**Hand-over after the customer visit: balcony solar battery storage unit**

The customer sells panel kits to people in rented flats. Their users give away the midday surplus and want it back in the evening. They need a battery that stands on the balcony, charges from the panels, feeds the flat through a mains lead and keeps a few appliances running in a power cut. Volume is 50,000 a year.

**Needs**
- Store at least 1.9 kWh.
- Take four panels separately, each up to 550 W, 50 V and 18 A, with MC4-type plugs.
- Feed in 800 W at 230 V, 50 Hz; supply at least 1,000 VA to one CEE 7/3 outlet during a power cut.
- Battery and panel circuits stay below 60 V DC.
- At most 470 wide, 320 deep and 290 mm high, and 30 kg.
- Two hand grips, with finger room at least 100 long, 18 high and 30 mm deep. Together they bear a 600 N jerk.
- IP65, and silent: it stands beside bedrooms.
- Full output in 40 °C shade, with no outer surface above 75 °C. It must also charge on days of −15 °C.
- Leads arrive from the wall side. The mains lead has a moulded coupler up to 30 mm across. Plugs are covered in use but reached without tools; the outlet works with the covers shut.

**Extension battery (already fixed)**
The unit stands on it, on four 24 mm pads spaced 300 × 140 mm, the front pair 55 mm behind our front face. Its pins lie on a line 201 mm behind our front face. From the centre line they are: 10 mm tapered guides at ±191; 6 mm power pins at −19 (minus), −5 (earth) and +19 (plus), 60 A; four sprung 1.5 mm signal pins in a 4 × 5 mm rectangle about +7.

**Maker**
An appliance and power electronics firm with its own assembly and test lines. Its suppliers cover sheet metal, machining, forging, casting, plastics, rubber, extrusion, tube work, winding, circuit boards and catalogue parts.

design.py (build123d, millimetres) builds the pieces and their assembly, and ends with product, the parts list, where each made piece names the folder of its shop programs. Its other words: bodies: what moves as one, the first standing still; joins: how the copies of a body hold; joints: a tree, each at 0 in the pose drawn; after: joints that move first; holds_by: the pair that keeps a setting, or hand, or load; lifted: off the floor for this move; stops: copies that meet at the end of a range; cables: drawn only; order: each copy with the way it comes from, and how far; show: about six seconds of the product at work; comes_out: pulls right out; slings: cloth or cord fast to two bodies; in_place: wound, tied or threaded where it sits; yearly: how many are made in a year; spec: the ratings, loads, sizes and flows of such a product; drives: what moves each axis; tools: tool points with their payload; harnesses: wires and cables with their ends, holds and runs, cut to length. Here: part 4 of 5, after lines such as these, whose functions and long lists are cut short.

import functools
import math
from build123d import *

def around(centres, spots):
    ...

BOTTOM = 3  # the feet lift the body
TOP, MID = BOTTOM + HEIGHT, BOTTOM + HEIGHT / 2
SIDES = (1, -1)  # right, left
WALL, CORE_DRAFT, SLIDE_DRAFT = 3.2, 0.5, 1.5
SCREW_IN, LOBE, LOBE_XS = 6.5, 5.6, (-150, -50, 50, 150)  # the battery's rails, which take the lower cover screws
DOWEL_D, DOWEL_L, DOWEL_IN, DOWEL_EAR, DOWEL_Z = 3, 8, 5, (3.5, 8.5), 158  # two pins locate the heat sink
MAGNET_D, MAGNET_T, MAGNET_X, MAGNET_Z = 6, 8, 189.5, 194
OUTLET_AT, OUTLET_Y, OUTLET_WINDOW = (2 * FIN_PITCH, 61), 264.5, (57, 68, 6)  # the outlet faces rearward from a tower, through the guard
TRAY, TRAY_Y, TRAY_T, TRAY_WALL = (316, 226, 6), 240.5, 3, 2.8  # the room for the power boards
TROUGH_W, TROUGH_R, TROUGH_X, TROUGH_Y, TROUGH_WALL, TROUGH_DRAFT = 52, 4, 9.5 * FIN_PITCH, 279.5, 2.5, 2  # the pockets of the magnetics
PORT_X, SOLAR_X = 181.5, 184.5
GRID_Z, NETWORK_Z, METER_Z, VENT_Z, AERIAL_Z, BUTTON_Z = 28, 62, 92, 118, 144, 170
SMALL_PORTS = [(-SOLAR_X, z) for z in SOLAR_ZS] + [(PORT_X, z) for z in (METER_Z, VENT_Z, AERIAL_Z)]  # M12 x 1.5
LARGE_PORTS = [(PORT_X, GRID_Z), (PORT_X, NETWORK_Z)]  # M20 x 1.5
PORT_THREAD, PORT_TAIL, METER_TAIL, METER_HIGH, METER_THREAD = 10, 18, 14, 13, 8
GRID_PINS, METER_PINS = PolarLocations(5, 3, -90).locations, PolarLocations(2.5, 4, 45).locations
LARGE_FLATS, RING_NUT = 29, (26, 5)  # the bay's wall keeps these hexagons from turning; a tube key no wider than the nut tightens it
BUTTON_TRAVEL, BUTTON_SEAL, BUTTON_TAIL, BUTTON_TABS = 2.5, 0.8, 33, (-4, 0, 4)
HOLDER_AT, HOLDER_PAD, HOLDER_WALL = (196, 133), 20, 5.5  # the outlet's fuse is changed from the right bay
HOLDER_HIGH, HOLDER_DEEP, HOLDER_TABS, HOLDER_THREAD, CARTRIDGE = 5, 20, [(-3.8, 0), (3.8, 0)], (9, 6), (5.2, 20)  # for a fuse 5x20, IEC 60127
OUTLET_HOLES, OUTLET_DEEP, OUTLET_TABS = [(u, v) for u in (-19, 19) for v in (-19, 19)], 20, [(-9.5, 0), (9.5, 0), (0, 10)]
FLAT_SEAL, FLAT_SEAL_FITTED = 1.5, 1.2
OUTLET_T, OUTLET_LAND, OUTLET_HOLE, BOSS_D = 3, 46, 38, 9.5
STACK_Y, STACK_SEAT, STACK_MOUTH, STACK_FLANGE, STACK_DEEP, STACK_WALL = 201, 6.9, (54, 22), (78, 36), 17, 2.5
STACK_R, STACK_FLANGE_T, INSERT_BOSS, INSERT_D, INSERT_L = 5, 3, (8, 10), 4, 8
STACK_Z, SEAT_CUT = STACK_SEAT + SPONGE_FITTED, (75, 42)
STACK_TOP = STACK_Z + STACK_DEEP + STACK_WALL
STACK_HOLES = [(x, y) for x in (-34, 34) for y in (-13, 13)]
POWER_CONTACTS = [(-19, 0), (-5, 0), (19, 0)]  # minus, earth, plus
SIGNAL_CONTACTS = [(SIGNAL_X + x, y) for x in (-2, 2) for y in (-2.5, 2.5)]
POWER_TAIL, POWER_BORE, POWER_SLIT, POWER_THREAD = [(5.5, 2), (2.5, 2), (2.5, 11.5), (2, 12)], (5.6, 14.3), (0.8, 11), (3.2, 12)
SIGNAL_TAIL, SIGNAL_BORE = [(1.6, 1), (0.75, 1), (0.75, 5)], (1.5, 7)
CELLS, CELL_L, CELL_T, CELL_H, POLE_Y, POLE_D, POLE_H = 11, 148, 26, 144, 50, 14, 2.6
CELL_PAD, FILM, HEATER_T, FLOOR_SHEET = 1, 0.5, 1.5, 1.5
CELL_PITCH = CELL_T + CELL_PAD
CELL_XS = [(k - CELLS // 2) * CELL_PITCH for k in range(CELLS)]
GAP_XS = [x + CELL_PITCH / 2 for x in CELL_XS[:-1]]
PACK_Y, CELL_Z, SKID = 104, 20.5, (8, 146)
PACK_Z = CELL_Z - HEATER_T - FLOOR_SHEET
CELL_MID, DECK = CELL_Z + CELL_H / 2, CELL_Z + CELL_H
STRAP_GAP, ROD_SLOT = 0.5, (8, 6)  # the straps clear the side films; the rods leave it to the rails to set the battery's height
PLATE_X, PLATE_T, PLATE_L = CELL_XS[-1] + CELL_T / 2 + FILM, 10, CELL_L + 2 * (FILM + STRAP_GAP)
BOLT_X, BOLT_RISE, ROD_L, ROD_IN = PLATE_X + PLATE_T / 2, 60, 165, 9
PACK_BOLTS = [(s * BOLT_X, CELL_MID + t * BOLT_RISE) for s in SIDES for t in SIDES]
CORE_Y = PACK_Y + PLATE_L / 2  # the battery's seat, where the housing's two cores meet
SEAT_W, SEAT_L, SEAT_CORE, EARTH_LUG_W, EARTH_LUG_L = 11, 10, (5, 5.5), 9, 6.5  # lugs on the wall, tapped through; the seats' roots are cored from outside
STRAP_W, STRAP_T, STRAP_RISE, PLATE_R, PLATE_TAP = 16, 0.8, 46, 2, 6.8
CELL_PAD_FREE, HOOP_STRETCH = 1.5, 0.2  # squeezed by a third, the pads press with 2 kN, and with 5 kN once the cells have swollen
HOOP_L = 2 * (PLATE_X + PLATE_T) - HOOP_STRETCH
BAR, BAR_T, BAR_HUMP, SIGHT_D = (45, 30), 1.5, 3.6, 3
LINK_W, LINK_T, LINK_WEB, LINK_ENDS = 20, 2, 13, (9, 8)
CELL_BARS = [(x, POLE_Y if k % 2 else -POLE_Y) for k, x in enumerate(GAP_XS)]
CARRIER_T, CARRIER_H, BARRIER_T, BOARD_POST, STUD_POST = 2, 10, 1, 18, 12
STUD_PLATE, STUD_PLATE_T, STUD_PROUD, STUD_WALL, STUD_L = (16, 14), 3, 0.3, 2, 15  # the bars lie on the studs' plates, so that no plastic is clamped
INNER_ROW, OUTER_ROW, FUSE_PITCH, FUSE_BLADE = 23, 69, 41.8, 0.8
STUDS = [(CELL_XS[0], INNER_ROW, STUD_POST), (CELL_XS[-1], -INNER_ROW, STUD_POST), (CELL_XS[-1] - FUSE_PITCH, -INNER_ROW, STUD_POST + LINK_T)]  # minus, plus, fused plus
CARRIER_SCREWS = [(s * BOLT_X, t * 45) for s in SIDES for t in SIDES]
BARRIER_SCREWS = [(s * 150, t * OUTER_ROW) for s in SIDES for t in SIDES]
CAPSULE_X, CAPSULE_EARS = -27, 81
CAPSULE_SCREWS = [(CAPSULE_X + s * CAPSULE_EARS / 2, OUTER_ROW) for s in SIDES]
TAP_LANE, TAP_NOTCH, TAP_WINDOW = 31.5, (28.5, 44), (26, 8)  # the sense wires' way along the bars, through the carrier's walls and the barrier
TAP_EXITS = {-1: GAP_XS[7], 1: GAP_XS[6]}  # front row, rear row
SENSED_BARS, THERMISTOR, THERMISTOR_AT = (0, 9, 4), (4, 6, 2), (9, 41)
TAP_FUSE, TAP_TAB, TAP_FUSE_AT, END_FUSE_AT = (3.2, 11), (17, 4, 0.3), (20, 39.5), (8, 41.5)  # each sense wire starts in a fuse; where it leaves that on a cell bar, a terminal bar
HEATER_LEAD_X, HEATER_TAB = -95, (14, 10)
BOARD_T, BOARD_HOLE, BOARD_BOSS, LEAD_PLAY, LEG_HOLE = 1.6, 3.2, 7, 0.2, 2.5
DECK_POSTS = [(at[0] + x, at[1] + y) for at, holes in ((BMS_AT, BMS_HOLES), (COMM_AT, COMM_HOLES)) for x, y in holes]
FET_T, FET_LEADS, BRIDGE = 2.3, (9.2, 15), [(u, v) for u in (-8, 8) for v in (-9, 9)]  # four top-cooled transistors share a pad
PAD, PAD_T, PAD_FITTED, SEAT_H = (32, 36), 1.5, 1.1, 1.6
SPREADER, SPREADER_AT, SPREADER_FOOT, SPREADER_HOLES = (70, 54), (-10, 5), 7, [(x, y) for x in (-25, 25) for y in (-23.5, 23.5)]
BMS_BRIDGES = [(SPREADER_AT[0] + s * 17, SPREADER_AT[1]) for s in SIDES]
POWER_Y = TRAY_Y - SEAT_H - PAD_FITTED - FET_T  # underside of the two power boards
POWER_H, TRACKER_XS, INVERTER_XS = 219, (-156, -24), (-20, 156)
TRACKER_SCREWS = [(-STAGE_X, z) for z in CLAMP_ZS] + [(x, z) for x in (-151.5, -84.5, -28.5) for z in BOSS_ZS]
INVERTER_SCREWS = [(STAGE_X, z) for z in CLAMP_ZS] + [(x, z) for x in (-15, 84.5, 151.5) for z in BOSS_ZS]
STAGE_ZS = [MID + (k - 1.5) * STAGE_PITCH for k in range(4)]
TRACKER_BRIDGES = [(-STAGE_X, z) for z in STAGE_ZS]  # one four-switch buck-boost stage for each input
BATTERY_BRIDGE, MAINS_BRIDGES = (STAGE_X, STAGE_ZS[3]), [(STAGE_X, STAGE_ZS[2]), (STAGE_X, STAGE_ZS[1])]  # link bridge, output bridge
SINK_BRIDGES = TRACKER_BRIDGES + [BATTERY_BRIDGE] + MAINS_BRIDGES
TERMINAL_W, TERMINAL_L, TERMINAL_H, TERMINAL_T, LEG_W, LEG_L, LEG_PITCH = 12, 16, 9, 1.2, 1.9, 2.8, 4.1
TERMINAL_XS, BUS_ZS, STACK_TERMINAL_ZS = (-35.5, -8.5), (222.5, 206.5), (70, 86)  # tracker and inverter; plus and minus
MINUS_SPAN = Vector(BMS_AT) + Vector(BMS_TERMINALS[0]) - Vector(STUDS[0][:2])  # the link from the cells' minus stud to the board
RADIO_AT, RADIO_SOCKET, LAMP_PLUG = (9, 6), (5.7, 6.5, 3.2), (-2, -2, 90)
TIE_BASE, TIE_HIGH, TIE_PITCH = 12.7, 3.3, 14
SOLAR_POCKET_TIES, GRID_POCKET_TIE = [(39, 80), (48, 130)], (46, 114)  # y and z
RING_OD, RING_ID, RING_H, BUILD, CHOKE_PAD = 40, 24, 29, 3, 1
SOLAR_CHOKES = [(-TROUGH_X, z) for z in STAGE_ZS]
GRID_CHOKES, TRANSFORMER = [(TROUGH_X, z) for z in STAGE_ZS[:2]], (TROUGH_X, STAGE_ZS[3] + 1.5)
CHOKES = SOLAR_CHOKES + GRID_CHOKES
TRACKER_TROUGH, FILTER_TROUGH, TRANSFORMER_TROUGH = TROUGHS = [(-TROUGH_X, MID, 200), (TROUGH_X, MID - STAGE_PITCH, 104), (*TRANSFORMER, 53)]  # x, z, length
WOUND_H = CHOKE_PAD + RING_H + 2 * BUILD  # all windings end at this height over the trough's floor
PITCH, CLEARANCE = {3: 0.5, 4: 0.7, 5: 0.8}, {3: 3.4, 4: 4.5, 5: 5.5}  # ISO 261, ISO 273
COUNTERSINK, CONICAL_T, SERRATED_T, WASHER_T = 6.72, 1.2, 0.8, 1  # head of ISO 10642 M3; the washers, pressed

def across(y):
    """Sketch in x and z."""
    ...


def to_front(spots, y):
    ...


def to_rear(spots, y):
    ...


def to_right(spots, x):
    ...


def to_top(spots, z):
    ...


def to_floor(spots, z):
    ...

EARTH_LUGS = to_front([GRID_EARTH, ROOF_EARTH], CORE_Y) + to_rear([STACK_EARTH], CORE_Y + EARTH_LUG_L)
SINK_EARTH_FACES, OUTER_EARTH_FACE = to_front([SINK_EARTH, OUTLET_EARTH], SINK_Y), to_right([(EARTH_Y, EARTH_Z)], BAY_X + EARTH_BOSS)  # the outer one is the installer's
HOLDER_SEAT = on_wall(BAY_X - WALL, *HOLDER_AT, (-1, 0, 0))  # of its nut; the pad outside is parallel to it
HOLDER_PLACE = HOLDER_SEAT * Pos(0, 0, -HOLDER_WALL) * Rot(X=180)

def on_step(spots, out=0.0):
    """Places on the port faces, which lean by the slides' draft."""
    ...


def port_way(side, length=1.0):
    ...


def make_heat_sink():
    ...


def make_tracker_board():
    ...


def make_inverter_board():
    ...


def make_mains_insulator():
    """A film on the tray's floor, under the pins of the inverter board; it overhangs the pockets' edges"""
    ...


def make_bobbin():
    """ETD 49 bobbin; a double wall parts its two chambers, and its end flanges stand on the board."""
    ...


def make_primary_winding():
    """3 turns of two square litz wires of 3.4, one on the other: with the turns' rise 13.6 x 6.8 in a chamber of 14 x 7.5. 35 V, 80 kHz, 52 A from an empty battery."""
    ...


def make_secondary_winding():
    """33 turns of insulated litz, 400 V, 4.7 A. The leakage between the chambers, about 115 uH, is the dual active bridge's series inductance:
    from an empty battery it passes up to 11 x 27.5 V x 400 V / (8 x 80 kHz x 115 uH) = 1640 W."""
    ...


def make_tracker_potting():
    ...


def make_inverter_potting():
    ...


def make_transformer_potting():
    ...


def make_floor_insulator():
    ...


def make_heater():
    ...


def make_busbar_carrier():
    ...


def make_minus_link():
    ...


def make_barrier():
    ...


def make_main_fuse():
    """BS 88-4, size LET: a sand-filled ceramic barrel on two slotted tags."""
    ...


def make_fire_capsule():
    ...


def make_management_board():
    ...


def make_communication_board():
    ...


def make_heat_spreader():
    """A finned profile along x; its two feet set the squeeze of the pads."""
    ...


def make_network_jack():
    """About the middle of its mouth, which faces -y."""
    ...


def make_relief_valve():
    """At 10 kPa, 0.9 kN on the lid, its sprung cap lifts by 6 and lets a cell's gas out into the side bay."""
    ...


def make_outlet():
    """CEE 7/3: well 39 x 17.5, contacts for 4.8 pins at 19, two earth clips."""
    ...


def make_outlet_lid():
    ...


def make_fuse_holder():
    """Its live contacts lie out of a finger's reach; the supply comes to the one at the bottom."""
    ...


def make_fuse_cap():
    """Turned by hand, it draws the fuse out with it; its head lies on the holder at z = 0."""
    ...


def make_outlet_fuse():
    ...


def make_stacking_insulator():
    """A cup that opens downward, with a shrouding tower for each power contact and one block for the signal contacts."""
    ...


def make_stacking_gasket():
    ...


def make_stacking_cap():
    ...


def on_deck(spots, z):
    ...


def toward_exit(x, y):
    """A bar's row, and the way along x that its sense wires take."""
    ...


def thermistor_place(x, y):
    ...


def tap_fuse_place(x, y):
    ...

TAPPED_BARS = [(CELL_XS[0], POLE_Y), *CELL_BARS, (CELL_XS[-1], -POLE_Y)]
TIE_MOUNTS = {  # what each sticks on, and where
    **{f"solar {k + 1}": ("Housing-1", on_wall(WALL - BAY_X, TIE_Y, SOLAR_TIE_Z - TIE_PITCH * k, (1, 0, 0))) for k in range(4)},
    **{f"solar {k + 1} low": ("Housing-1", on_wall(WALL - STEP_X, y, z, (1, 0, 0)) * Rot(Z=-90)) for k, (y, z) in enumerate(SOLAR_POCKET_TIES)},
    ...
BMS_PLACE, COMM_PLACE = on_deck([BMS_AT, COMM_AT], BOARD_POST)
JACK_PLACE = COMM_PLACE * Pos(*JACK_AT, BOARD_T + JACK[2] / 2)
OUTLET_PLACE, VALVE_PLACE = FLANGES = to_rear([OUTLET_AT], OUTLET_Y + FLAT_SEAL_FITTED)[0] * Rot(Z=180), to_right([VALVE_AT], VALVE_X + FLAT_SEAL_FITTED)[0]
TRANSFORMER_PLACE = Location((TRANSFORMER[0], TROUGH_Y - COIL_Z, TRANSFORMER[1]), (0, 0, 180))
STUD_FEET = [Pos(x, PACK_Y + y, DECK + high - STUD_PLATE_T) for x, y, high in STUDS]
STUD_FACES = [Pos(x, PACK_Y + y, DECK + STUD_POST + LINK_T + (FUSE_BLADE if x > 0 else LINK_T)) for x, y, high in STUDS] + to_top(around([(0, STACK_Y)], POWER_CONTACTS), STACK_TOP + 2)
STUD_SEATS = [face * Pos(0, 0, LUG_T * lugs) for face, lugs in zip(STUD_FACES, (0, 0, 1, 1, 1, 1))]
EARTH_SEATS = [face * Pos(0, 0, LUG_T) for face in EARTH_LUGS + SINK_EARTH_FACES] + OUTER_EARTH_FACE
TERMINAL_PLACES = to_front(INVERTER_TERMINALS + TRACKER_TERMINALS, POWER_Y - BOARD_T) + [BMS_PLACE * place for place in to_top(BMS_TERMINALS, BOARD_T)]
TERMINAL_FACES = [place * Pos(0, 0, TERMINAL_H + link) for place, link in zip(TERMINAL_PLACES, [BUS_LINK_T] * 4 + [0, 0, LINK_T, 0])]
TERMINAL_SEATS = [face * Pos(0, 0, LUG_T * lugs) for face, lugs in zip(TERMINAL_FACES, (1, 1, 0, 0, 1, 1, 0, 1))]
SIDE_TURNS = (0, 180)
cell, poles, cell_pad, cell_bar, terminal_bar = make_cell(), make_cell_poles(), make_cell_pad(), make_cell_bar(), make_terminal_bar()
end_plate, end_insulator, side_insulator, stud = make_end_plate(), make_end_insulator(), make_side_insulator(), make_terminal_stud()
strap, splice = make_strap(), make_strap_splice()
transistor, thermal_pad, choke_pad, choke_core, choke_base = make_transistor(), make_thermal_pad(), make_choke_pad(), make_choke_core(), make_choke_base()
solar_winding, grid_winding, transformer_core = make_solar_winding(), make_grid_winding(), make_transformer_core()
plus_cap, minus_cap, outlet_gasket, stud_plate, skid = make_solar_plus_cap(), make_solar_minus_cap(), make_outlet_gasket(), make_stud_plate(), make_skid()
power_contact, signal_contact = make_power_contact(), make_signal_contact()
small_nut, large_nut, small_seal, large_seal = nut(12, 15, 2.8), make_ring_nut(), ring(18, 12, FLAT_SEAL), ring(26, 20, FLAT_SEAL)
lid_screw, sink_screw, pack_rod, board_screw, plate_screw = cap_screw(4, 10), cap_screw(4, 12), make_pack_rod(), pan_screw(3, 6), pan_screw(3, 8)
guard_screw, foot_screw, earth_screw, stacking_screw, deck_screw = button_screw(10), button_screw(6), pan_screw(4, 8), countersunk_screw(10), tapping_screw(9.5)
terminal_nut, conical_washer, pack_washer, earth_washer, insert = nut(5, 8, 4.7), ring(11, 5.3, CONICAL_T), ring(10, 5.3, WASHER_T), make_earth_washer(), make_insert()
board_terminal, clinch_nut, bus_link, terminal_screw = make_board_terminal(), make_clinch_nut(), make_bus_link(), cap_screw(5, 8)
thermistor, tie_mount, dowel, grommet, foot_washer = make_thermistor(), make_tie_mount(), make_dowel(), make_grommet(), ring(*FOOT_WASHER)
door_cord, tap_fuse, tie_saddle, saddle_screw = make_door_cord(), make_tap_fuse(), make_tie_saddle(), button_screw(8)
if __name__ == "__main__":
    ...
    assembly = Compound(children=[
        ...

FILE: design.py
        *[place * small_seal for place in on_step(SMALL_PORTS) + [HOLDER_PLACE]],  # Small port seal
        *[place * large_seal for place in on_step(LARGE_PORTS)],  # Large port seal
        *[place * Rot(X=180) * small_nut for place in on_step(SMALL_PORTS, -WALL) + [HOLDER_PLACE * Pos(0, 0, -HOLDER_WALL)]],  # Small port nut
        *[place * Rot(X=180) * large_nut for place in on_step(LARGE_PORTS, -WALL)],  # Large port nut
        OUTLET_PLACE * make_outlet(),  # Outlet-1
        OUTLET_PLACE * make_outlet_lid(),  # Outlet lid-1
        HOLDER_PLACE * make_fuse_holder(),  # Fuse holder-1
        HOLDER_PLACE * Pos(0, 0, HOLDER_HIGH) * make_fuse_cap(),  # Fuse cap-1
        HOLDER_PLACE * Pos(0, 0, HOLDER_HIGH) * make_outlet_fuse(),  # Outlet fuse-1
        VALVE_PLACE * make_relief_valve(),  # Relief valve-1
        *[flange * Pos(0, 0, -FLAT_SEAL_FITTED) * outlet_gasket for flange in FLANGES],  # Outlet gasket
        *[OUTLET_PLACE * place * guard_screw for place in to_top(OUTLET_HOLES, OUTLET_T)],  # Outlet screw
        *[VALVE_PLACE * place * guard_screw for place in to_top(OUTLET_HOLES, OUTLET_T)],  # Valve screw
        *[place * earth_washer for place in EARTH_SEATS],  # Earth washer
        *[place * Pos(0, 0, SERRATED_T) * earth_screw for place in EARTH_SEATS],  # Earth screw
        Pos(0, STACK_Y, STACK_Z) * make_stacking_insulator(),  # Stacking insulator-1
        Pos(0, STACK_Y, STACK_SEAT) * make_stacking_gasket(),  # Stacking gasket-1
        Pos(0, STACK_Y, BOTTOM) * Rot(Z=180) * make_stacking_cap(),  # Stacking cap-1
        *[Pos(0, STACK_Y) * place * power_contact for place in to_top(POWER_CONTACTS, STACK_TOP)],  # Power contact
        *[Pos(0, STACK_Y) * place * signal_contact for place in to_top(SIGNAL_CONTACTS, STACK_TOP)],  # Signal contact
        *[Pos(0, STACK_Y) * place * insert for place in to_floor(STACK_HOLES, STACK_SEAT)],  # Insert
        *[Pos(0, STACK_Y) * place * stacking_screw for place in to_floor(STACK_HOLES, BOTTOM)],  # Stacking screw

        *[Pos(x, PACK_Y, CELL_Z) * cell for x in CELL_XS],  # Cell
        *[Pos(x, PACK_Y, CELL_Z) * poles for x in CELL_XS],  # Cell poles
        *[to_right([(PACK_Y, CELL_MID)], x - CELL_PAD_FREE / 2)[0] * cell_pad for x in GAP_XS],  # Cell pad
        *[to_right([(PACK_Y, CELL_MID)], x)[0] * end_insulator for x in (PLATE_X - FILM, -PLATE_X)],  # End insulator
        *[to_front([(0, CELL_MID)], y)[0] * side_insulator for y in (PACK_Y - CELL_L / 2, CORE_Y - STRAP_GAP)],  # Side insulator
        *[Pos(0, PACK_Y, CELL_MID) * Rot(Z=turn) * Pos(BOLT_X, 0) * end_plate for turn in SIDE_TURNS],  # End plate
        *[Pos(0, PACK_Y, CELL_MID + s * STRAP_RISE) * strap for s in SIDES],  # Strap
        *[place * splice for place in to_right([(PACK_Y, CELL_MID + s * STRAP_RISE) for s in SIDES], -HOOP_L / 2 - 2 * STRAP_T)],  # Strap splice
        Pos(0, PACK_Y, CELL_Z - HEATER_T) * make_heater(),  # Heater-1
        Pos(0, PACK_Y, PACK_Z) * make_floor_insulator(),  # Floor insulator-1
        *[Pos(x, PACK_Y, PACK_Z) * skid for x in LOBE_XS],  # Skid
        Pos(0, PACK_Y, DECK) * make_busbar_carrier(),  # Busbar carrier-1
        *[place * plate_screw for place in on_deck(CARRIER_SCREWS, CARRIER_T)],  # Carrier screw
        *[place * cell_bar for place in on_deck(CELL_BARS, POLE_H)],  # Cell bar
        *[Pos(0, PACK_Y, DECK + POLE_H) * Rot(Z=180 + turn) * Pos(CELL_XS[-1], -POLE_Y) * terminal_bar for turn in SIDE_TURNS],  # Terminal bar
        *[place * stud_plate for place in STUD_FEET],  # Stud plate
        *[place * stud for place in STUD_FEET],  # Terminal stud
        Pos(CELL_XS[-1] - FUSE_PITCH / 2, PACK_Y - INNER_ROW, DECK + STUD_POST + LINK_T) * make_main_fuse(),  # Main fuse-1
        on_deck([STUDS[0][:2]], STUD_POST + LINK_T)[0] * Rot(Z=math.degrees(math.atan2(-MINUS_SPAN.X, MINUS_SPAN.Y))) * make_minus_link(),  # Minus link-1
        *[tap_fuse_place(*bar) * tap_fuse for bar in TAPPED_BARS],  # Tap fuse
        *[thermistor_place(*CELL_BARS[k]) * thermistor for k in SENSED_BARS],  # Thermistor
        *[place * tie_mount for host, place in TIE_MOUNTS.values()],  # Tie mount
        *[place * conical_washer for place in STUD_SEATS],  # Conical washer
        *[place * Pos(0, 0, CONICAL_T) * terminal_nut for place in STUD_SEATS],  # Terminal nut
        Pos(0, PACK_Y, DECK + CARRIER_H) * make_barrier(),  # Barrier-1
        on_deck([(CAPSULE_X, OUTER_ROW)], CARRIER_H + BARRIER_T)[0] * make_fire_capsule(),  # Fire capsule-1
        *[place * deck_screw for place in on_deck(BARRIER_SCREWS, CARRIER_H + BARRIER_T) + on_deck(CAPSULE_SCREWS, CARRIER_H + BARRIER_T + 1)],  # Barrier screw
        BMS_PLACE * make_management_board(),  # Management board-1
        *[BMS_PLACE * place * transistor for place in to_top(around(BMS_BRIDGES, BRIDGE), BOARD_T)],  # Cut-off transistor
        BMS_PLACE * Pos(*SPREADER_AT, BOARD_T) * make_heat_spreader(),  # Heat spreader-1
        *[BMS_PLACE * place * plate_screw for place in to_floor(around([SPREADER_AT], SPREADER_HOLES), 0)],  # Spreader screw
        COMM_PLACE * make_communication_board(),  # Communication board-1
        JACK_PLACE * make_network_jack(),  # Network jack-1
        *[place * deck_screw for place in on_deck(DECK_POSTS, BOARD_POST + BOARD_T)],  # Deck screw
        *[place * pack_washer for place in to_front(PACK_BOLTS, CORE_Y - PLATE_L)],  # Pack washer
        *[place * pack_rod for place in to_front(PACK_BOLTS, CORE_Y + ROD_IN - ROD_L)],  # Pack rod
        *[place * terminal_nut for place in to_front(PACK_BOLTS, CORE_Y - PLATE_L - WASHER_T)],  # Pack nut

        to_front([(sum(TRACKER_XS) / 2, MID)], POWER_Y)[0] * make_tracker_board(),  # Tracker board-1
        to_front([(sum(INVERTER_XS) / 2, MID)], POWER_Y)[0] * make_inverter_board(),  # Inverter board-1
        across(TRAY_Y).location * make_mains_insulator(),  # Mains insulator-1
        *[place * board_screw for place in to_front(TRACKER_SCREWS + INVERTER_SCREWS, POWER_Y - BOARD_T)],  # Board screw
        *[place * board_terminal for place in TERMINAL_PLACES],  # Board terminal
        *[place * to_floor([(0, 0)], TERMINAL_H - TERMINAL_T)[0] * clinch_nut for place in TERMINAL_PLACES],  # Clinch nut
        *[place * bus_link for place in to_front([(sum(TERMINAL_XS) / 2, z) for z in BUS_ZS], POWER_Y - BOARD_T - TERMINAL_H)],  # Bus link
        *[place * conical_washer for place in TERMINAL_SEATS],  # Conical washer
        *[place * Pos(0, 0, CONICAL_T) * terminal_screw for place in TERMINAL_SEATS],  # Terminal screw
        *[place * transistor for place in to_rear(around(TRACKER_BRIDGES, BRIDGE), POWER_Y)],  # Tracker transistor
        *[place * transistor for place in to_rear(around([BATTERY_BRIDGE], BRIDGE), POWER_Y)],  # Bridge transistor
        *[place * transistor for place in to_rear(around(MAINS_BRIDGES, BRIDGE), POWER_Y)],  # Mains transistor
        *[place * thermal_pad for place in to_front(SINK_BRIDGES, TRAY_Y - SEAT_H) + [BMS_PLACE * p for p in to_floor(BMS_BRIDGES, BOARD_T + FET_T + PAD_FITTED)]],  # Thermal pad
        *[place * choke_pad for place in to_front(CHOKES, TROUGH_Y)],  # Choke pad
        *[place * choke_core for place in to_front(CHOKES, TROUGH_Y - CHOKE_PAD)],  # Choke core
        *[place * solar_winding for place in to_front(SOLAR_CHOKES, TROUGH_Y - CHOKE_PAD)],  # Solar winding
        *[place * Rot(Z=180) * grid_winding for place in to_front(GRID_CHOKES, TROUGH_Y - CHOKE_PAD)],  # Grid winding
        TRANSFORMER_PLACE * make_bobbin(),  # Bobbin-1
        TRANSFORMER_PLACE * make_primary_winding(),  # Primary winding-1
        TRANSFORMER_PLACE * Rot(Y=180) * make_secondary_winding(),  # Secondary winding-1
        *[TRANSFORMER_PLACE * Rot(Y=turn) * transformer_core for turn in SIDE_TURNS],  # Transformer core
        *[place * choke_base for place in to_front(CHOKES, TROUGH_Y - WOUND_H)],  # Choke base
        to_front([TRACKER_TROUGH[:2]], TROUGH_Y)[0] * make_tracker_potting(),  # Tracker potting-1
        to_front([FILTER_TROUGH[:2]], TROUGH_Y)[0] * make_inverter_potting(),  # Inverter potting-1
        to_front([TRANSFORMER], TROUGH_Y)[0] * make_transformer_potting(),  # Transformer potting-1
        Location() * make_heat_sink(),  # Heat sink-1
    ])


# ================================================================ Product

def copies(piece, last, first=1):
    return [f"{piece}-{k}" for k in range(first, last + 1)]


def each_to(many, one, how):
    return [[copy, one, how] for copy in many]


def pairs(these, those, how):
    return [[a, b, how] for a, b in zip(these, those, strict=True)]


def thread(male, d, pitch, start, end):
    return [{"male": male, "d": d, "pitch": pitch, "from": [0, 0, start], "to": [0, 0, end]}]


def unit(name, material, finish, grams, threads=None):
    return {"bought": name, "material": material, "finish": finish, "grams": grams} | ({"threads": threads} if threads else {})


def put(what, way=None, travel=30):
    return {"put": [what] if isinstance(what, str) else what} | ({"from": way, "travel": travel} if way else {})


RIGHT, LEFT, REAR, FRONT, ABOVE, BELOW = [1, 0, 0], [-1, 0, 0], [0, 1, 0], [0, -1, 0], [0, 0, 1], [0, 0, -1]
HOLDER_OUT, HOLDER_IN = ([round(u, 5) for u in Plane(place).z_dir] for place in (HOLDER_PLACE, HOLDER_SEAT))
M12_STEM, M20_STEM = thread(True, 12, 1.5, 0, -PORT_THREAD), thread(True, 20, 1.5, 0, -PORT_THREAD)
CELL_NAME = f"prismatic LiFePO4 cell 3.2 V 60 Ah, {CELL_L} x {CELL_T} x {CELL_H}"
BUTTON_NAME, OUTLET_NAME = "panel push button 16 mm, momentary, flush, 3 A, with leads", "panel socket outlet CEE 7/3 with sprung lid, 250 V 16 A, IP65"
HOLDER_NAME = "shock-safe panel fuse holder 5x20 with screw cap, M12, 250 V 10 A, IP67"
CHOKE_WINDINGS = copies("Solar winding", 4) + copies("Grid winding", 2)
WINDINGS = CHOKE_WINDINGS + ["Primary winding-1", "Secondary winding-1"]
SOLAR_SOCKETS = copies("Solar plus socket", 4) + copies("Solar minus socket", 4)
SOLAR_CAPS = {f"solar cap {k}": cap for k, cap in enumerate(copies("Solar plus cap", 4) + copies("Solar minus cap", 4), 1)}

MADE = {
    "Housing": ("aluminium A380", "#3d3d3d paint"),
    "Front lid": ("aluminium A380", "#161616 paint"),
    "Front panel": ("PC V0", "#777876 paint"),
    "Lower strip": ("PC", "#4e4f4e plastic"),
    "Light guide": ("acrylic", "white plastic"),
    "Fin guard": ("aluminium 5052-H32", "#1c1c1c paint"),
    "Port door": ("PC V0", "#3d3d3d plastic"),
    "Door bush": ("acetal (POM)", "black plastic"),
    "Foot": ("rubber EPDM", "black rubber"),
    "Grommet": ("rubber EPDM", "black rubber"),
    "Lid gasket": ("silicone", "black rubber"),
    "Sink gasket": ("silicone", "black rubber"),
    "Outlet gasket": ("rubber EPDM", "black rubber"),
    "Stacking insulator": ("PBT-GF30 V0", "black plastic"),
    "Stacking gasket": ("foam", "black rubber"),  # closed-cell EPDM
    "Stacking cap": ("rubber EPDM", "black rubber"),
    "Power contact": ("copper CuCr1Zr", "silver"),
    "Signal contact": ("phosphor bronze", "gold"),
    "Cell pad": ("foam", "black rubber"),  # flame-retardant microcellular polyurethane, 0.1 MPa at a third
    "End insulator": ("PC V0", "black plastic"),
    "Side insulator": ("PC V0", "clear"),
    "Floor insulator": ("G10 laminate", "#c9b73a plastic"),
    "Skid": ("PC-ABS V0", "black plastic"),
    "End plate": ("aluminium 6063-T6", "aluminium"),
    "Strap": ("stainless steel 304", "stainless steel"),
    "Strap splice": ("stainless steel 304", "stainless steel"),
    "Busbar carrier": ("PC-ABS V0", "black plastic"),
    "Stud plate": ("steel DC01", "nickel"),
    "Cell bar": ("aluminium 1350", "aluminium"),
    "Terminal bar": ("aluminium 1350", "nickel"),  # on the bolted end only: the welded end stays bare
    "Barrier": ("G10 laminate", "#c9b73a plastic"),
    "Heat spreader": ("aluminium 6063-T6", "aluminium"),
    "Thermal pad": ("silicone", "#8fa6c4 rubber"),  # soft and ceramic-filled, 3 W/mK, 6 kV
    "Management board": ("FR4", "green"),
    "Communication board": ("FR4", "green"),
    "Tracker board": ("FR4", "green"),
    "Inverter board": ("FR4", "green"),
    "Mains insulator": ("PC V0", "black plastic"),
    "Lamp board": ("FR4", "green"),
    "Board terminal": ("copper ETP", "tin"),
    "Bus link": ("copper ETP", "tin"),
    "Minus link": ("copper ETP", "tin"),
    "Choke pad": ("silicone", "#8fa6c4 rubber"),
    "Choke core": ("powder core iron", "black paint"),  # iron-silicon-aluminium, permeability 60
    "Solar winding": ("copper winding", "copper"),
    "Grid winding": ("copper winding", "copper"),
    "Primary winding": ("copper winding", "copper"),
    "Secondary winding": ("copper winding", "copper"),
    "Choke base": ("PBT-GF30 V0", "black plastic"),
    "Bobbin": ("PBT-GF30 V0", "black plastic"),
    "Transformer core": ("ceramic ferrite MnZn", "dark grey"),
    "Tracker potting": ("cast polyurethane", "#8b8b8b plastic"),
    "Inverter potting": ("cast polyurethane", "#8b8b8b plastic"),
    "Transformer potting": ("cast polyurethane", "#8b8b8b plastic"),
    "Heat sink": ("aluminium A380", "#4e4e4e paint"),
}
TRAITS = {
    "Housing": {"threads": [{"male": False, "d": 5, "pitch": PITCH[5], "from": [x, CORE_Y, z], "to": [x, CORE_Y + SEAT_L, z]} for x, z in PACK_BOLTS]},
    "Power contact": {"threads": thread(True, 5, PITCH[5], *POWER_THREAD)},
    "Strap": {"flexible": True},
}


# ---- Wiring

def spot(place, *shift):
    return [round(u, 2) for u in (place * Pos(*shift)).position]


def socket(board, ref, **words):
    return {"board": f"{board} board-1", "ref": ref, **words}


def wire_end(on, by, at, out, **words):
    return {"on": on, "by": by, "at": at, "out": out, **words}


def lug(on, face, out, size=5):
    return wire_end(on, f"ring M{size}", spot(face, 0, 0, 0), out, row=[round(u) for u in Plane(face).z_dir])


def behind_port(on, by, port, depth, shift=(0, 0), pins=()):
    """An end on the inner side of a port; shift and pins lie across its axis."""
    place = on_step([port], -depth)[0]
    words = {"pins": {str(k): spot(place, *pin) for k, pin in enumerate(pins, 1)}} if pins else {}
    return wire_end(on, by, spot(place, *shift), port_way(math.copysign(1, port[0]), -1), **words)


def mounts(word):
    return [f"Tie mount-{k}" for k, name in enumerate(TIE_MOUNTS, 1) if name.startswith(word)]


def tie(name, bundle):
    place = TIE_MOUNTS[name][1]
    return {"tie": mounts(name)[0], "at": spot(place, 0, 0, TIE_HIGH + bundle / 2), "along": [round(u, 3) for u in Plane(place).y_dir]}

def solar_harness(n, lengths):
    """Input n, 16 to 60 V, 20 A and 650 W: up the side pocket, along the wall and down behind the battery. The four nest.
    Each is finished on the bench; its two crimped contacts click into the mounted sockets from behind."""
    minus, plus = SMALL_PORTS[2 * n - 2:2 * n]
    gap, x, hold, z = [-POCKET_GAP[0], 23 + 8 * n, POCKET_GAP[1]], -106 - 11 * n, tie(f"solar {n}", 8), STAGE_ZS[n - 1] + 3.6
    pair, rise = (tie(f"solar {n} low", 8), [gap]) if n <= len(SOLAR_POCKET_TIES) else ({"at": gap, "along": [n - 2, 0, 1]}, [])
    descent = [[-150, 175, hold["at"][2]], [x, 188, hold["at"][2] - 25], [x, 188, z + 25]] if n < 4 else []
    return {"name": f"Solar {n}", "after": "Sink screw-1",
            "ends": {"minus": behind_port(f"Solar minus socket-{n}", "lead", minus, PORT_TAIL), "plus": behind_port(f"Solar plus socket-{n}", "lead", plus, PORT_TAIL),
                     "plug": socket("Tracker", f"J{7 + n}", keyed="the inputs are alike")},
            "holds": {"pair": pair, "wall": hold},
            "runs": [["minus", lengths[0], "pair"], ["plus", lengths[1], "pair"], ["pair", lengths[2], *rise, "wall", lengths[3], *descent, "plug"]],
            "wires": [[f"RETURN{n}", "minus.1", "plug.1", "AWG12 black silicone", 20], [f"PANEL{n}", "plus.1", "plug.2", "AWG12 red silicone", 20]]}


def tap_harness(name, row, ref, sensors):
    """The sense wires of one row of bars, each fused on its bar. sensors: the number and the two nets of each thermistor."""
    taps, lane = [k for k, (x, y) in enumerate(TAPPED_BARS) if y * row > 0], PACK_Y + row * TAP_LANE
    ends, holds = {"plug": socket("Management", ref, after="Deck screw-1")}, {"exit": {"at": [TAP_EXITS[row], lane, DECK + BOARD_POST], "along": ABOVE}}
    runs, wires = [{"via": ["exit", TAP_LENGTHS["plug"], "plug"], "cover": "braid"}], []
    for pin, k in enumerate(taps, 1):
        x, way, fuse = TAPPED_BARS[k][0], toward_exit(*TAPPED_BARS[k])[1], tap_fuse_place(*TAPPED_BARS[k])
        ends[f"tap{k}"] = wire_end(f"Tap fuse-{k + 1}", "lead", spot(fuse, 0, 0, TAP_FUSE[0] / 2), [round(u) for u in Plane(fuse).x_dir])
        wires.append([f"B{k}", f"tap{k}.1", f"plug.{pin}", f"AWG26 {'black' if k == 0 else 'red' if k == CELLS else 'white'}", 0.1])
        if k in (0, CELLS):
            runs.append([f"tap{k}", TAP_LENGTHS["end"], f"tape{k + 2 * way}"])
            continue
        holds[f"tape{k}"] = {"by": "tape", "on": "Busbar carrier-1", "at": [x + 16 * way, lane, DECK + CARRIER_T + 1.5], "along": RIGHT}
        last = abs(x - TAP_EXITS[row]) < 2 * CELL_PITCH
        runs.append([f"tap{k}", TAP_LENGTHS["tap"], [x - 11 * way, lane, DECK + POLE_H + BAR_T + 1], f"tape{k}", *((TAP_LENGTHS["exit"], "exit") if last else (TAP_LENGTHS["lane"], f"tape{k + 2 * way}"))])
    for n, *nets in sensors:
        k = SENSED_BARS[n - 1]
        ends[f"sensor{n}"] = wire_end(f"Thermistor-{n}", "lead", spot(thermistor_place(*CELL_BARS[k]), 0, -row * THERMISTOR[1] / 2, 1), [0, -row, 0], row=RIGHT, pitch=1.2)
        runs.append([f"sensor{n}", TAP_LENGTHS["sensor"], f"tape{k + 1}"])
        wires += [[net, f"sensor{n}.{lead}", f"plug.{len(wires) + lead}", "AWG26 blue", 0.001] for lead, net in enumerate(nets, 1)]
    return {"name": name, "after": "Thermistor-1", "ends": ends, "holds": holds, "runs": runs, "wires": wires}


def power_cable(name, after, net, colour, start, finish, *way):
    return {"name": name, "after": after, "ends": {"start": start, "finish": finish}, "runs": [["start", *way, "finish"]], "wires": [[net, "start.1", "finish.1", f"AWG6 {colour} silicone", 60]]}


def link_cable(name, after, start, finish, *way, ground="GND"):
    """12 V, CAN and the sun's waking call from board to board. No ground wire lies beside a power return:
    the tracker's link has none, and the management board's end of the line is isolated."""
    cores = (("LINK_12V", "red", 0.5), (ground, "black", 0.5), ("CANH", "yellow", 0.05), ("CANL", "green", 0.05), ("SUN", "orange", 0.01))
    return {"name": name, "after": after, "ends": {key: socket(*end, keyed="by its length") for key, end in (("start", start), ("finish", finish))},
            "runs": [{"via": ["start", *way, "finish"], "cover": "twisted"}],
            "wires": [[net, f"start.{pin}", f"finish.{pin}", f"AWG24 {colour}", amps] for pin, (net, colour, amps) in enumerate(cores, 1) if net]}


POCKET_GAP = (160, 184)  # between the battery's edge and a side pocket's roof
LIVE, NEUTRAL, EARTH = (f"AWG16 {colour} 600 V" for colour in ("brown", "blue", "green-yellow"))
TAP_LENGTHS = {"tap": 41, "end": 53, "sensor": 32, "lane": 55, "exit": 20, "plug": 55}
HARNESSES = [
    tap_harness("Front taps", -1, "J3", [(1, "TS1", "TS1_RETURN"), (3, "TS3", "VC10X")]),
    tap_harness("Rear taps", 1, "J4", [(2, "TS2", "VC5X")]),
    link_cable("Management link", "Deck screw-1", ("Management", "J5"), ("Communication", "J2"), 80, [35, 125, 213], [55, 145, 213], ground="LINK_GND>GND"),
    link_cable("Tracker link", "Terminal screw-3", ("Inverter", "J3"), ("Tracker", "J5"), 100, [0, 210, 238], [-58, 210, 238], ground=None),
    *[solar_harness(n, lengths) for n, lengths in enumerate([(80, 57, 237, 290), (78, 56, 172, 210), (95, 72, 89, 130), (55, 35, 76, 90)], 1)],
    {"name": "Grid", "after": "Sink screw-1",
     "ends": {**{name: behind_port("Grid port-1", "spade 4.8", LARGE_PORTS[0], PORT_TAIL - 6, tuple(tab.position)) for name, tab in zip(("earth", "live", "neutral"), GRID_PINS)},
              "screw": lug("Housing-1", EARTH_LUGS[0], LEFT, 4), "plug": socket("Inverter", "J5", keyed="by its length")},
     "holds": {"low": tie("grid low", 7.5), "high": tie("grid", 7.5)},
     "runs": [["earth", 94, "low"], ["live", 101, "low"], ["neutral", 101, "low"],
              {"via": ["low", 191, [185, 46, 155], [POCKET_GAP[0], 46, POCKET_GAP[1] + 2], [153, 70, 222], "high"], "cover": "sleeve"},
              ["high", 76, [130, 164, 219], "screw"], {"via": ["high", 140, [143, 185, 232], [136, 202, 195], "plug"], "cover": "sleeve"}],
     "wires": [["GRID_L", "live.1", "plug.2", LIVE, 5.2], ["N4", "neutral.1", "plug.1", NEUTRAL, 5.2], ["PE", "earth.1", "screw.1", EARTH]]},
    {"name": "Outlet", "after": "Outlet screw-1",
     "ends": {**{name: wire_end("Outlet-1", "spade 4.8", spot(OUTLET_PLACE, *tab, -OUTLET_DEEP - 2), FRONT) for name, tab in zip(("live", "neutral"), OUTLET_TABS)},
              **{name: wire_end("Fuse holder-1", "spade 4.8", spot(HOLDER_PLACE, *tab, -HOLDER_DEEP - 2), HOLDER_IN, after="Sink screw-1") for name, tab in zip(("feed", "fused"), HOLDER_TABS)},
              "plug": socket("Inverter", "J6", keyed="by its length")},
     "holds": {"pair": {"at": [52, 219, OUTLET_AT[1]], "along": RIGHT}, "fork": {"at": [85, 202, OUTLET_AT[1]], "along": RIGHT}, "split": {"at": [104, 195, 115], "along": ABOVE}},
     "runs": [["live", 25, "pair"], ["neutral", 45, "pair"], ["split", 40, "feed"], ["split", 45, "fused"],
              *[{"via": via, "cover": "sleeve"} for via in (["pair", 40, "fork"], ["fork", 45, "plug"], ["fork", 65, "split"])]],
     "wires": [["OUTLET_L", "plug.1", "feed.1", LIVE, 5.2], ["OUTLET_FUSED", "fused.1", "live.1", LIVE, 5.2], ["OUTLET_N", "plug.2", "neutral.1", NEUTRAL, 5.2]]},
    {"name": "Outlet earth", "after": "Outlet screw-1",
     "ends": {"tab": wire_end("Outlet-1", "spade 4.8", spot(OUTLET_PLACE, *OUTLET_TABS[2], -OUTLET_DEEP - 2), FRONT), "screw": lug("Heat sink-1", SINK_EARTH_FACES[1], ABOVE, 4)},
     "runs": [["screw", 135, [88, 224, 55], [62, 222, 73], [36, 219, 71], "tab"]], "wires": [["PE", "screw.1", "tab.1", EARTH]]},
    {"name": "Stack earth", "after": "Stacking screw-1",
     "ends": {"stud": lug("Power contact-2", STUD_FACES[4], REAR), "screw": lug("Housing-1", EARTH_LUGS[2], LEFT, 4)},
     "runs": [["stud", 114, [12, 222, 26], [50, 203, 21], "screw"]], "wires": [["PE", "stud.1", "screw.1", EARTH]]},
    {"name": "Sink earth", "after": "Sink screw-1",
     "ends": {"sink": lug("Heat sink-1", SINK_EARTH_FACES[0], LEFT, 4), "screw": lug("Housing-1", EARTH_LUGS[1], LEFT, 4)},
     "runs": [["sink", 95, [36, 200, 245], "screw"]], "wires": [["PE", "sink.1", "screw.1", EARTH]]},
    power_cable("Stack plus", "Sink screw-1", "BUS", "red", lug("Board terminal-5", TERMINAL_FACES[4], RIGHT), lug("Power contact-3", STUD_FACES[5], RIGHT), 135, [10, 210, 70], [35, 201, 68], [54, 201, 50]),
    power_cable("Stack minus", "Sink screw-1", "GND", "black", lug("Board terminal-6", TERMINAL_FACES[5], LEFT), lug("Power contact-1", STUD_FACES[3], LEFT), 100, [-70, 211, 58]),
    {"name": "Stack signals", "after": "Signal contact-1",
     "ends": {**{f"tail{k}": wire_end(f"Signal contact-{k}", "solder", [x, STACK_Y + y, STACK_TOP + SIGNAL_TAIL[-1][1]], ABOVE) for k, (x, y) in enumerate(SIGNAL_CONTACTS, 1)}, "plug": socket("Tracker", "J6", after="Sink screw-1")},
     "holds": {"join": {"at": [7, STACK_Y, 48], "along": ABOVE}},
     "runs": [*[[f"tail{k}", 16, "join"] for k in (1, 2, 3, 4)], {"via": ["join", 150, [-5, 194, 75], [-45, 194, 102], [-78, 202, 95], "plug"], "cover": "twisted"}],
     "wires": [[net, f"tail{k}.1", f"plug.{k}", f"AWG24 {colour}", 0.05] for k, (net, colour) in enumerate((("CANH", "yellow"), ("CANL", "green"), ("STACK_WAKE", "orange"), ("STACK_SENSE", "white")), 1)]},
    {"name": "Heater", "after": "Floor insulator-1",
     "ends": {"pad": wire_end("Heater-1", "lead", [HEATER_LEAD_X, PACK_Y + CELL_L / 2 + HEATER_TAB[1], CELL_Z + 0.5], REAR, row=RIGHT, pitch=4), "plug": socket("Tracker", "J7", after="Pack nut-1")},
     "holds": {name: {"by": "tape", "on": "Side insulator-2", "at": [HEATER_LEAD_X, CORE_Y - STRAP_GAP + 1.7, z], "along": ABOVE} for name, z in (("low", 85), ("high", 152))},
     "runs": [["pad", 80, "low", 68, "high", 115, [-100, 190, 215], "plug"]],
     "wires": [["HEAT+", "plug.1", "pad.1", "AWG20 red silicone", 2.8], ["HEAT-", "plug.2", "pad.2", "AWG20 black silicone", 2.8]]},
    link_cable("Inverter link", "Pack nut-1", ("Communication", "J1"), ("Inverter", "J4"), 80),
    power_cable("Battery minus", "Bus link-1", "GND", "black", lug("Board terminal-8", TERMINAL_FACES[7], REAR) | {"after": "Pack nut-1"}, lug("Bus link-2", TERMINAL_FACES[1], RIGHT), 160, [5, 140, 203], [23, 198, 206]),
    power_cable("Battery plus", "Bus link-1", "BUS", "red", lug("Main fuse-1", STUD_FACES[2], REAR) | {"after": "Pack nut-1"}, lug("Bus link-1", TERMINAL_FACES[0], RIGHT), 184, [88, 122, 205], [64, 160, 224], [23, 198, 223]),
    {"name": "Button", "after": "Pack nut-1",
     "ends": {"button": behind_port("Button body-1", "lead", (PORT_X, BUTTON_Z), BUTTON_TAIL - BUTTON_SEAL, pins=[(x, 0) for x in BUTTON_TABS[:2]]), "plug": socket("Management", "J6")},
     "holds": {"deck": tie("deck button", 2.8)}, "runs": [{"via": ["button", 115, [POCKET_GAP[0], 54, POCKET_GAP[1] - 4], "deck", 60, "plug"], "cover": "twisted"}],
     "wires": [["BUTTON_FEED", "plug.1", "button.1", "AWG24 orange", 0.01], ["BUTTON", "plug.2", "button.2", "AWG24 white", 0.01]]},
    {"name": "Network", "after": "Pack nut-1",
     "ends": {"port": behind_port("Network port-1", "RJ45", LARGE_PORTS[1], PORT_THREAD) | {"row": RIGHT}, "jack": wire_end("Network jack-1", "RJ45", spot(JACK_PLACE, 0, 0, 0), FRONT, row=RIGHT)},
     "holds": {name: tie(f"{name} network", 3.8) for name in ("plate", "deck")}, "runs": [["port", 74, "plate", 105, [168, 39, 165], [POCKET_GAP[0], 39, POCKET_GAP[1] - 3], "deck", 90, [88, 55, 188], "jack"]],
     "cables": [{"kind": "Cat6 slim patch cable", "d": 3.8, "from": "port", "to": "jack"}]},
    {"name": "Ports", "after": "Pack nut-1",
     "ends": {"meter": behind_port("Meter port-1", "lead", (PORT_X, METER_Z), METER_TAIL, pins=[tuple(pin.position) for pin in METER_PINS]), "meter plug": socket("Communication", "J3", fitted_in_place=True),
              "lamp": socket("Lamp", "J1"), "lamp plug": socket("Communication", "J4"),
              "aerial": behind_port("Aerial-1", "lead", (PORT_X, AERIAL_Z), PORT_THREAD),
              "radio": wire_end("Communication board-1", "U.FL", spot(COMM_PLACE * Pos(*RADIO_AT, BOARD_T), *RADIO_SOCKET), ABOVE, row=REAR, exit=RIGHT)},
     "holds": {name: tie(f"{name} ports", 3.6) for name in ("plate", "deck")},
     "runs": [*[{"via": via, "cover": "twisted"} for via in (["meter", 45, "plate"], ["lamp", 125, [168, 62, 40], [165, 66, 70], "plate"], ["plate", 105, [165, 68, 172], "deck"],
                                                             ["deck", 48, "meter plug"], ["deck", 58, "lamp plug"])],
              ["aerial", 80, [168, 68, 155], [164, 78, 176], "deck", 85, [148, 135, 195], "radio"]],
     "wires": [*[[net, f"meter plug.{k}", f"meter.{k}", f"AWG26 {colour}", 0.2] for k, (net, colour) in enumerate((("METER_12V", "brown"), ("RS485_A", "white"), ("GND", "blue"), ("RS485_B", "black")), 1)],
               *[[net, f"lamp plug.{k}", f"lamp.{k}", f"AWG26 {colour}", 0.03] for k, (net, colour) in enumerate((("LINK_12V>+12V", "orange"), ("WHITE", "white"), ("RED", "red")), 1)]],
     "cables": [{"kind": "coax", "d": 1.13, "from": "aerial", "to": "radio"}]},
]

product = {
    "name": "Balcony solar battery",
    "yearly": 50000,
    "pieces": {
        **{name: {"folder": name.lower().replace(" ", "_"), "material": material, "finish": finish} | TRAITS.get(name, {}) for name, (material, finish) in MADE.items()},
        "Cell": unit(CELL_NAME, "aluminium case, blue film", "blue plastic", 1168),
        "Cell poles": unit(CELL_NAME, "aluminium", "aluminium", 2.2),
        "Heater": unit("silicone heating pad 36 V 100 W with thermostat, thermal fuse and leads", "silicone", "#b5472a rubber", 95),
        "Thermistor": unit("NTC surface sensor 10k B3435, insulated, with leads", "epoxy", "black plastic", 0.1),
        "Tie mount": unit("self-adhesive cable tie mount 12.7 x 12.7", "PA6", "white plastic", 0.25),
        "Main fuse": unit("bolted ceramic fuse BS 88-4 LET, 80 A 150 V DC, breaks 10 kA", "ceramic, tinned copper", "tin", 25),
        "Tap fuse": unit("fused cell sense lead: quick axial fuse 1 A 125 V DC, breaks 300 A, sleeved, on a weld tab, with its lead", "ceramic, aluminium tab", "black plastic", 0.25),
        "Outlet fuse": unit("ceramic cartridge fuse 5x20, F 6.3 A 250 V, breaks 1.5 kA", "ceramic, nickel brass", "nickel", 1),
        "Fuse holder": unit(HOLDER_NAME, "PA6, brass", "black plastic", 5, M12_STEM + thread(False, HOLDER_THREAD[0], 1, HOLDER_HIGH, HOLDER_HIGH - HOLDER_THREAD[1])),
        "Fuse cap": unit(HOLDER_NAME, "PA6, brass", "black plastic", 2.5, thread(True, HOLDER_THREAD[0], 1, 0, 1 - HOLDER_THREAD[1])),
        "Door cord": unit("lanyard of braided polyester cord 2 mm with two eyelets, 268 between them, breaks at 800 N", "polyester cord", "black plastic", 1.5),
        "Tie saddle": unit("screw-down cable tie saddle 16 x 10.8 for M4, weatherproof", "PA6", "black plastic", 0.8),
        "Fire capsule": unit("aerosol fire capsule 10 g, released at 170 C", "steel", "red paint", 85),
        "Cut-off transistor": unit("MOSFET 80 V 1.2 milliohm, TOLT, 1 W", "epoxy and copper", "black plastic", 0.8),
        "Tracker transistor": unit("MOSFET 100 V 3.9 milliohm, TOLT, 2 W", "epoxy and copper", "black plastic", 0.8),
        "Bridge transistor": unit("MOSFET 80 V 1.9 milliohm, TOLT, 4 W", "epoxy and copper", "black plastic", 0.8),
        "Mains transistor": unit("MOSFET 650 V 60 milliohm, TOLT, 3 W", "epoxy and copper", "black plastic", 0.8),
        "Solar plus socket": unit("PV panel connector, male, MC4 type, M12, 30 A, with a snap-in crimp contact", "PA6, tinned copper", "black plastic", 10, M12_STEM),
        "Solar minus socket": unit("PV panel connector, female, MC4 type, M12, 30 A, with a snap-in crimp contact", "PA6, tinned copper", "black plastic", 10, M12_STEM),
        "Solar plus cap": unit("sealing cap for an MC4 male, IP67", "rubber EPDM", "black rubber", 1),
        "Solar minus cap": unit("sealing cap for an MC4 female, IP67", "rubber EPDM", "black rubber", 1.2),
        "Grid port": unit("sealed finger-safe mains panel connector, 2 pins and leading earth, keyed and latching, M20, 250 V 16 A, for a coupler up to 30 across", "PA6, brass", "black plastic", 18, M20_STEM),
        "Network port": unit("sealed RJ45 panel coupler, M20", "PA6", "black plastic", 14, M20_STEM),
        "Network jack": unit("RJ45 board jack with magnetics, HR911105A", "PBT, nickel brass", "nickel", 5),
        "Meter port": unit("circular connector M12 A, 4 pins, panel, with leads, for RS485", "nickel brass", "nickel", 16, M12_STEM + thread(False, 12, 1, METER_HIGH, METER_HIGH - METER_THREAD)),
        "Meter cap": unit("sealing cap for an M12 socket, IP67", "PA6", "black plastic", 1.4, thread(True, 12, 1, 0, 1.5 - METER_THREAD)),
        "Pressure vent": unit("ePTFE membrane vent M12 x 1.5", "PA6", "black plastic", 3, M12_STEM),
        "Relief valve": unit("battery pack relief valve, flanged, sprung, opens at 10 kPa, IP67", "aluminium", "aluminium", 45),
        "Aerial": unit("stub aerial 2.4 GHz, M12 mount, with U.FL lead", "ABS", "black plastic", 12, M12_STEM),
        "Port cap": unit("push-on sealing cap for a 22 barrel", "rubber EPDM", "black rubber", 3),
        "Button body": unit(BUTTON_NAME, "stainless steel 304", "stainless steel", 13.7, thread(True, 16, 1, 0, -15)),
        "Button": unit(BUTTON_NAME, "stainless steel 304", "stainless steel", 2.3),
        "Button nut": unit(BUTTON_NAME, "nickel brass", "nickel", 2.4, thread(False, 16, 1, -2, -5)),
        "Button seal": unit("flat sealing ring 16 x 19 x 1", "rubber EPDM", "black rubber", 0.1),
        "Outlet": unit(OUTLET_NAME, "PA6, brass", "black plastic", 45),
        "Outlet lid": unit(OUTLET_NAME, "PA6", "black plastic", 6),
        "Small port nut": unit("thin panel nut M12x1.5, hexagon 15, 2.8 thick, brass", "brass", "nickel", 2.27, thread(False, 12, 1.5, 0, 2.8)),
        "Large port nut": unit("face-slotted ring nut M20x1.5, 26 across, 5 thick, brass", "brass", "nickel", 9.5, thread(False, 20, 1.5, 0, RING_NUT[1])),
        "Conical washer": unit("conical spring washer M5, DIN 6796", "spring steel", "zinc steel", 0.7),
        "Earth washer": unit("serrated lock washer M4, DIN 6798 A", "stainless steel 304", "stainless steel", 0.15),
        "Foot washer": unit("large washer ISO7093 M4, 12 x 1", "stainless steel 304", "stainless steel", 0.8),
        "Small port seal": unit("flat sealing ring 12 x 18 x 1.5", "rubber EPDM", "black rubber", 0.25),
        "Large port seal": unit("flat sealing ring 20 x 26 x 1.5", "rubber EPDM", "black rubber", 0.38),
        "Magnet": {"bought": f"MAGNET {MAGNET_D}x{MAGNET_T}"},
        "Insert": {"bought": f"INSERT M3x{INSERT_L}"},
        # Metric screws, rods and nuts that have no locking washer are set with thread locker, which the joins leave out
        "Lid screw": {"bought": "ISO4762 M4x10", "finish": "stainless steel"},
        "Sink screw": {"bought": "ISO4762 M4x12", "finish": "stainless steel"},
        "Dowel": {"bought": f"ISO2338 {DOWEL_D}x{DOWEL_L}", "finish": "stainless steel"},
        "Guard screw": {"bought": "ISO7380 M4x10", "finish": "stainless steel"},
        "Outlet screw": {"bought": "ISO7380 M4x10", "finish": "stainless steel"},
        "Valve screw": {"bought": "ISO7380 M4x10", "finish": "stainless steel"},
        "Saddle screw": {"bought": "ISO7380 M4x8", "finish": "stainless steel"},
        "Cord screw": {"bought": "ISO7045 M3x8", "finish": "stainless steel"},
        "Door screw": {"bought": "TAPPING 2.9x9.5", "finish": "stainless steel"},
        "Foot screw": {"bought": "ISO7380 M4x6", "finish": "stainless steel"},
        "Stacking screw": {"bought": "ISO10642 M3x10", "finish": "stainless steel"},
        "Earth screw": {"bought": "ISO7045 M4x8", "finish": "stainless steel"},
        "Pack rod": {"bought": f"ROD M5x{ROD_L}"},
        "Pack nut": {"bought": "ISO4032 M5"},
        "Pack washer": {"bought": "ISO7089 M5"},
        "Terminal stud": {"bought": f"STUD M5x{STUD_L}"},
        "Terminal nut": {"bought": "ISO4032 M5"},
        "Terminal screw": {"bought": "ISO4762 M5x8"},
        "Clinch nut": {"bought": "CLINCH M5"},
        "Board screw": {"bought": "ISO7045 M3x6"},
        "Lamp screw": {"bought": "ISO7045 M3x6"},
        "Carrier screw": {"bought": "ISO7045 M3x8"},
        "Spreader screw": {"bought": "ISO7045 M3x8"},
        "Barrier screw": {"bought": "TAPPING 2.9x9.5"},
        "Deck screw": {"bought": "TAPPING 2.9x9.5"},
    },
    "bodies": {
        "frame": ["Housing-1"],
        "right door": ["Port door-1", "Magnet-3", "Door screw-1"],
        "left door": ["Port door-2", "Magnet-4", "Door screw-2"],
        "outlet lid": ["Outlet lid-1"],
        "button": ["Button-1"],
        "grid cap": ["Port cap-1"],
        "network cap": ["Port cap-2"],
        "meter cap": ["Meter cap-1"],
        "fuse cap": ["Fuse cap-1", "Outlet fuse-1"],
        "stacking cap": ["Stacking cap-1"],
        **{name: [cap] for name, cap in SOLAR_CAPS.items()},
    },
    "joins": [
        ["Front panel-1", "Front lid-1", "snap"],
        *each_to(copies("Grommet", 2), "Fin guard-1", "snap"),
        *pairs(copies("Foot", 4), copies("Foot washer", 4), "overmould"),
        ["Outlet fuse-1", "Fuse cap-1", "press"],  # pushed by hand into the cap's spring sleeve
        ["Lower strip-1", "Front panel-1", "glue"],
        ["Light guide-1", "Front lid-1", "glue"],
        *each_to(copies("Door bush", 2), "Heat sink-1", "press"),
        *each_to(copies("Dowel", 2), "Housing-1", "press"),
        *pairs(copies("Magnet", 4), ["Housing-1", "Housing-1", "Port door-1", "Port door-2"], "glue"),
        # Contacts and inserts are knurled and go in hot; epoxy under the contacts' collars seals them
        *each_to(copies("Power contact", 3) + copies("Signal contact", 4) + copies("Insert", 4), "Stacking insulator-1", "press"),
        # Pads, films, skids and heater are self-adhesive; the bars are laser welded.
        *pairs(copies("Cell pad", CELLS - 1), copies("Cell", CELLS - 1), "glue"),
        *pairs(copies("Cell pad", CELLS - 1), copies("Cell", CELLS, 2), "glue"),
        *pairs(copies("End insulator", 2), [f"Cell-{CELLS}", "Cell-1"], "glue"),
        *pairs(copies("End insulator", 2), copies("End plate", 2), "glue"),
        *[join for film in copies("Side insulator", 2) + ["Heater-1"] for join in each_to(copies("Cell", CELLS), film, "glue")],
        *each_to(["Heater-1"] + copies("Skid", len(LOBE_XS)), "Floor insulator-1", "glue"),
        ["Mains insulator-1", "Heat sink-1", "glue"],
        *pairs(copies("Thermal pad", len(SINK_BRIDGES + BMS_BRIDGES)), ["Heat sink-1"] * len(SINK_BRIDGES) + ["Heat spreader-1"] * len(BMS_BRIDGES), "glue"),
        *[join for end in copies("End plate", 2) for join in each_to(copies("Strap", 2), end, "clamp")],
        *pairs(copies("Strap splice", 2), copies("Strap", 2), "weld"),
        *pairs(copies("Terminal stud", 3), copies("Stud plate", 3), "press"),
        *each_to(copies("Stud plate", 3), "Busbar carrier-1", "glue"),  # their pockets take the torque
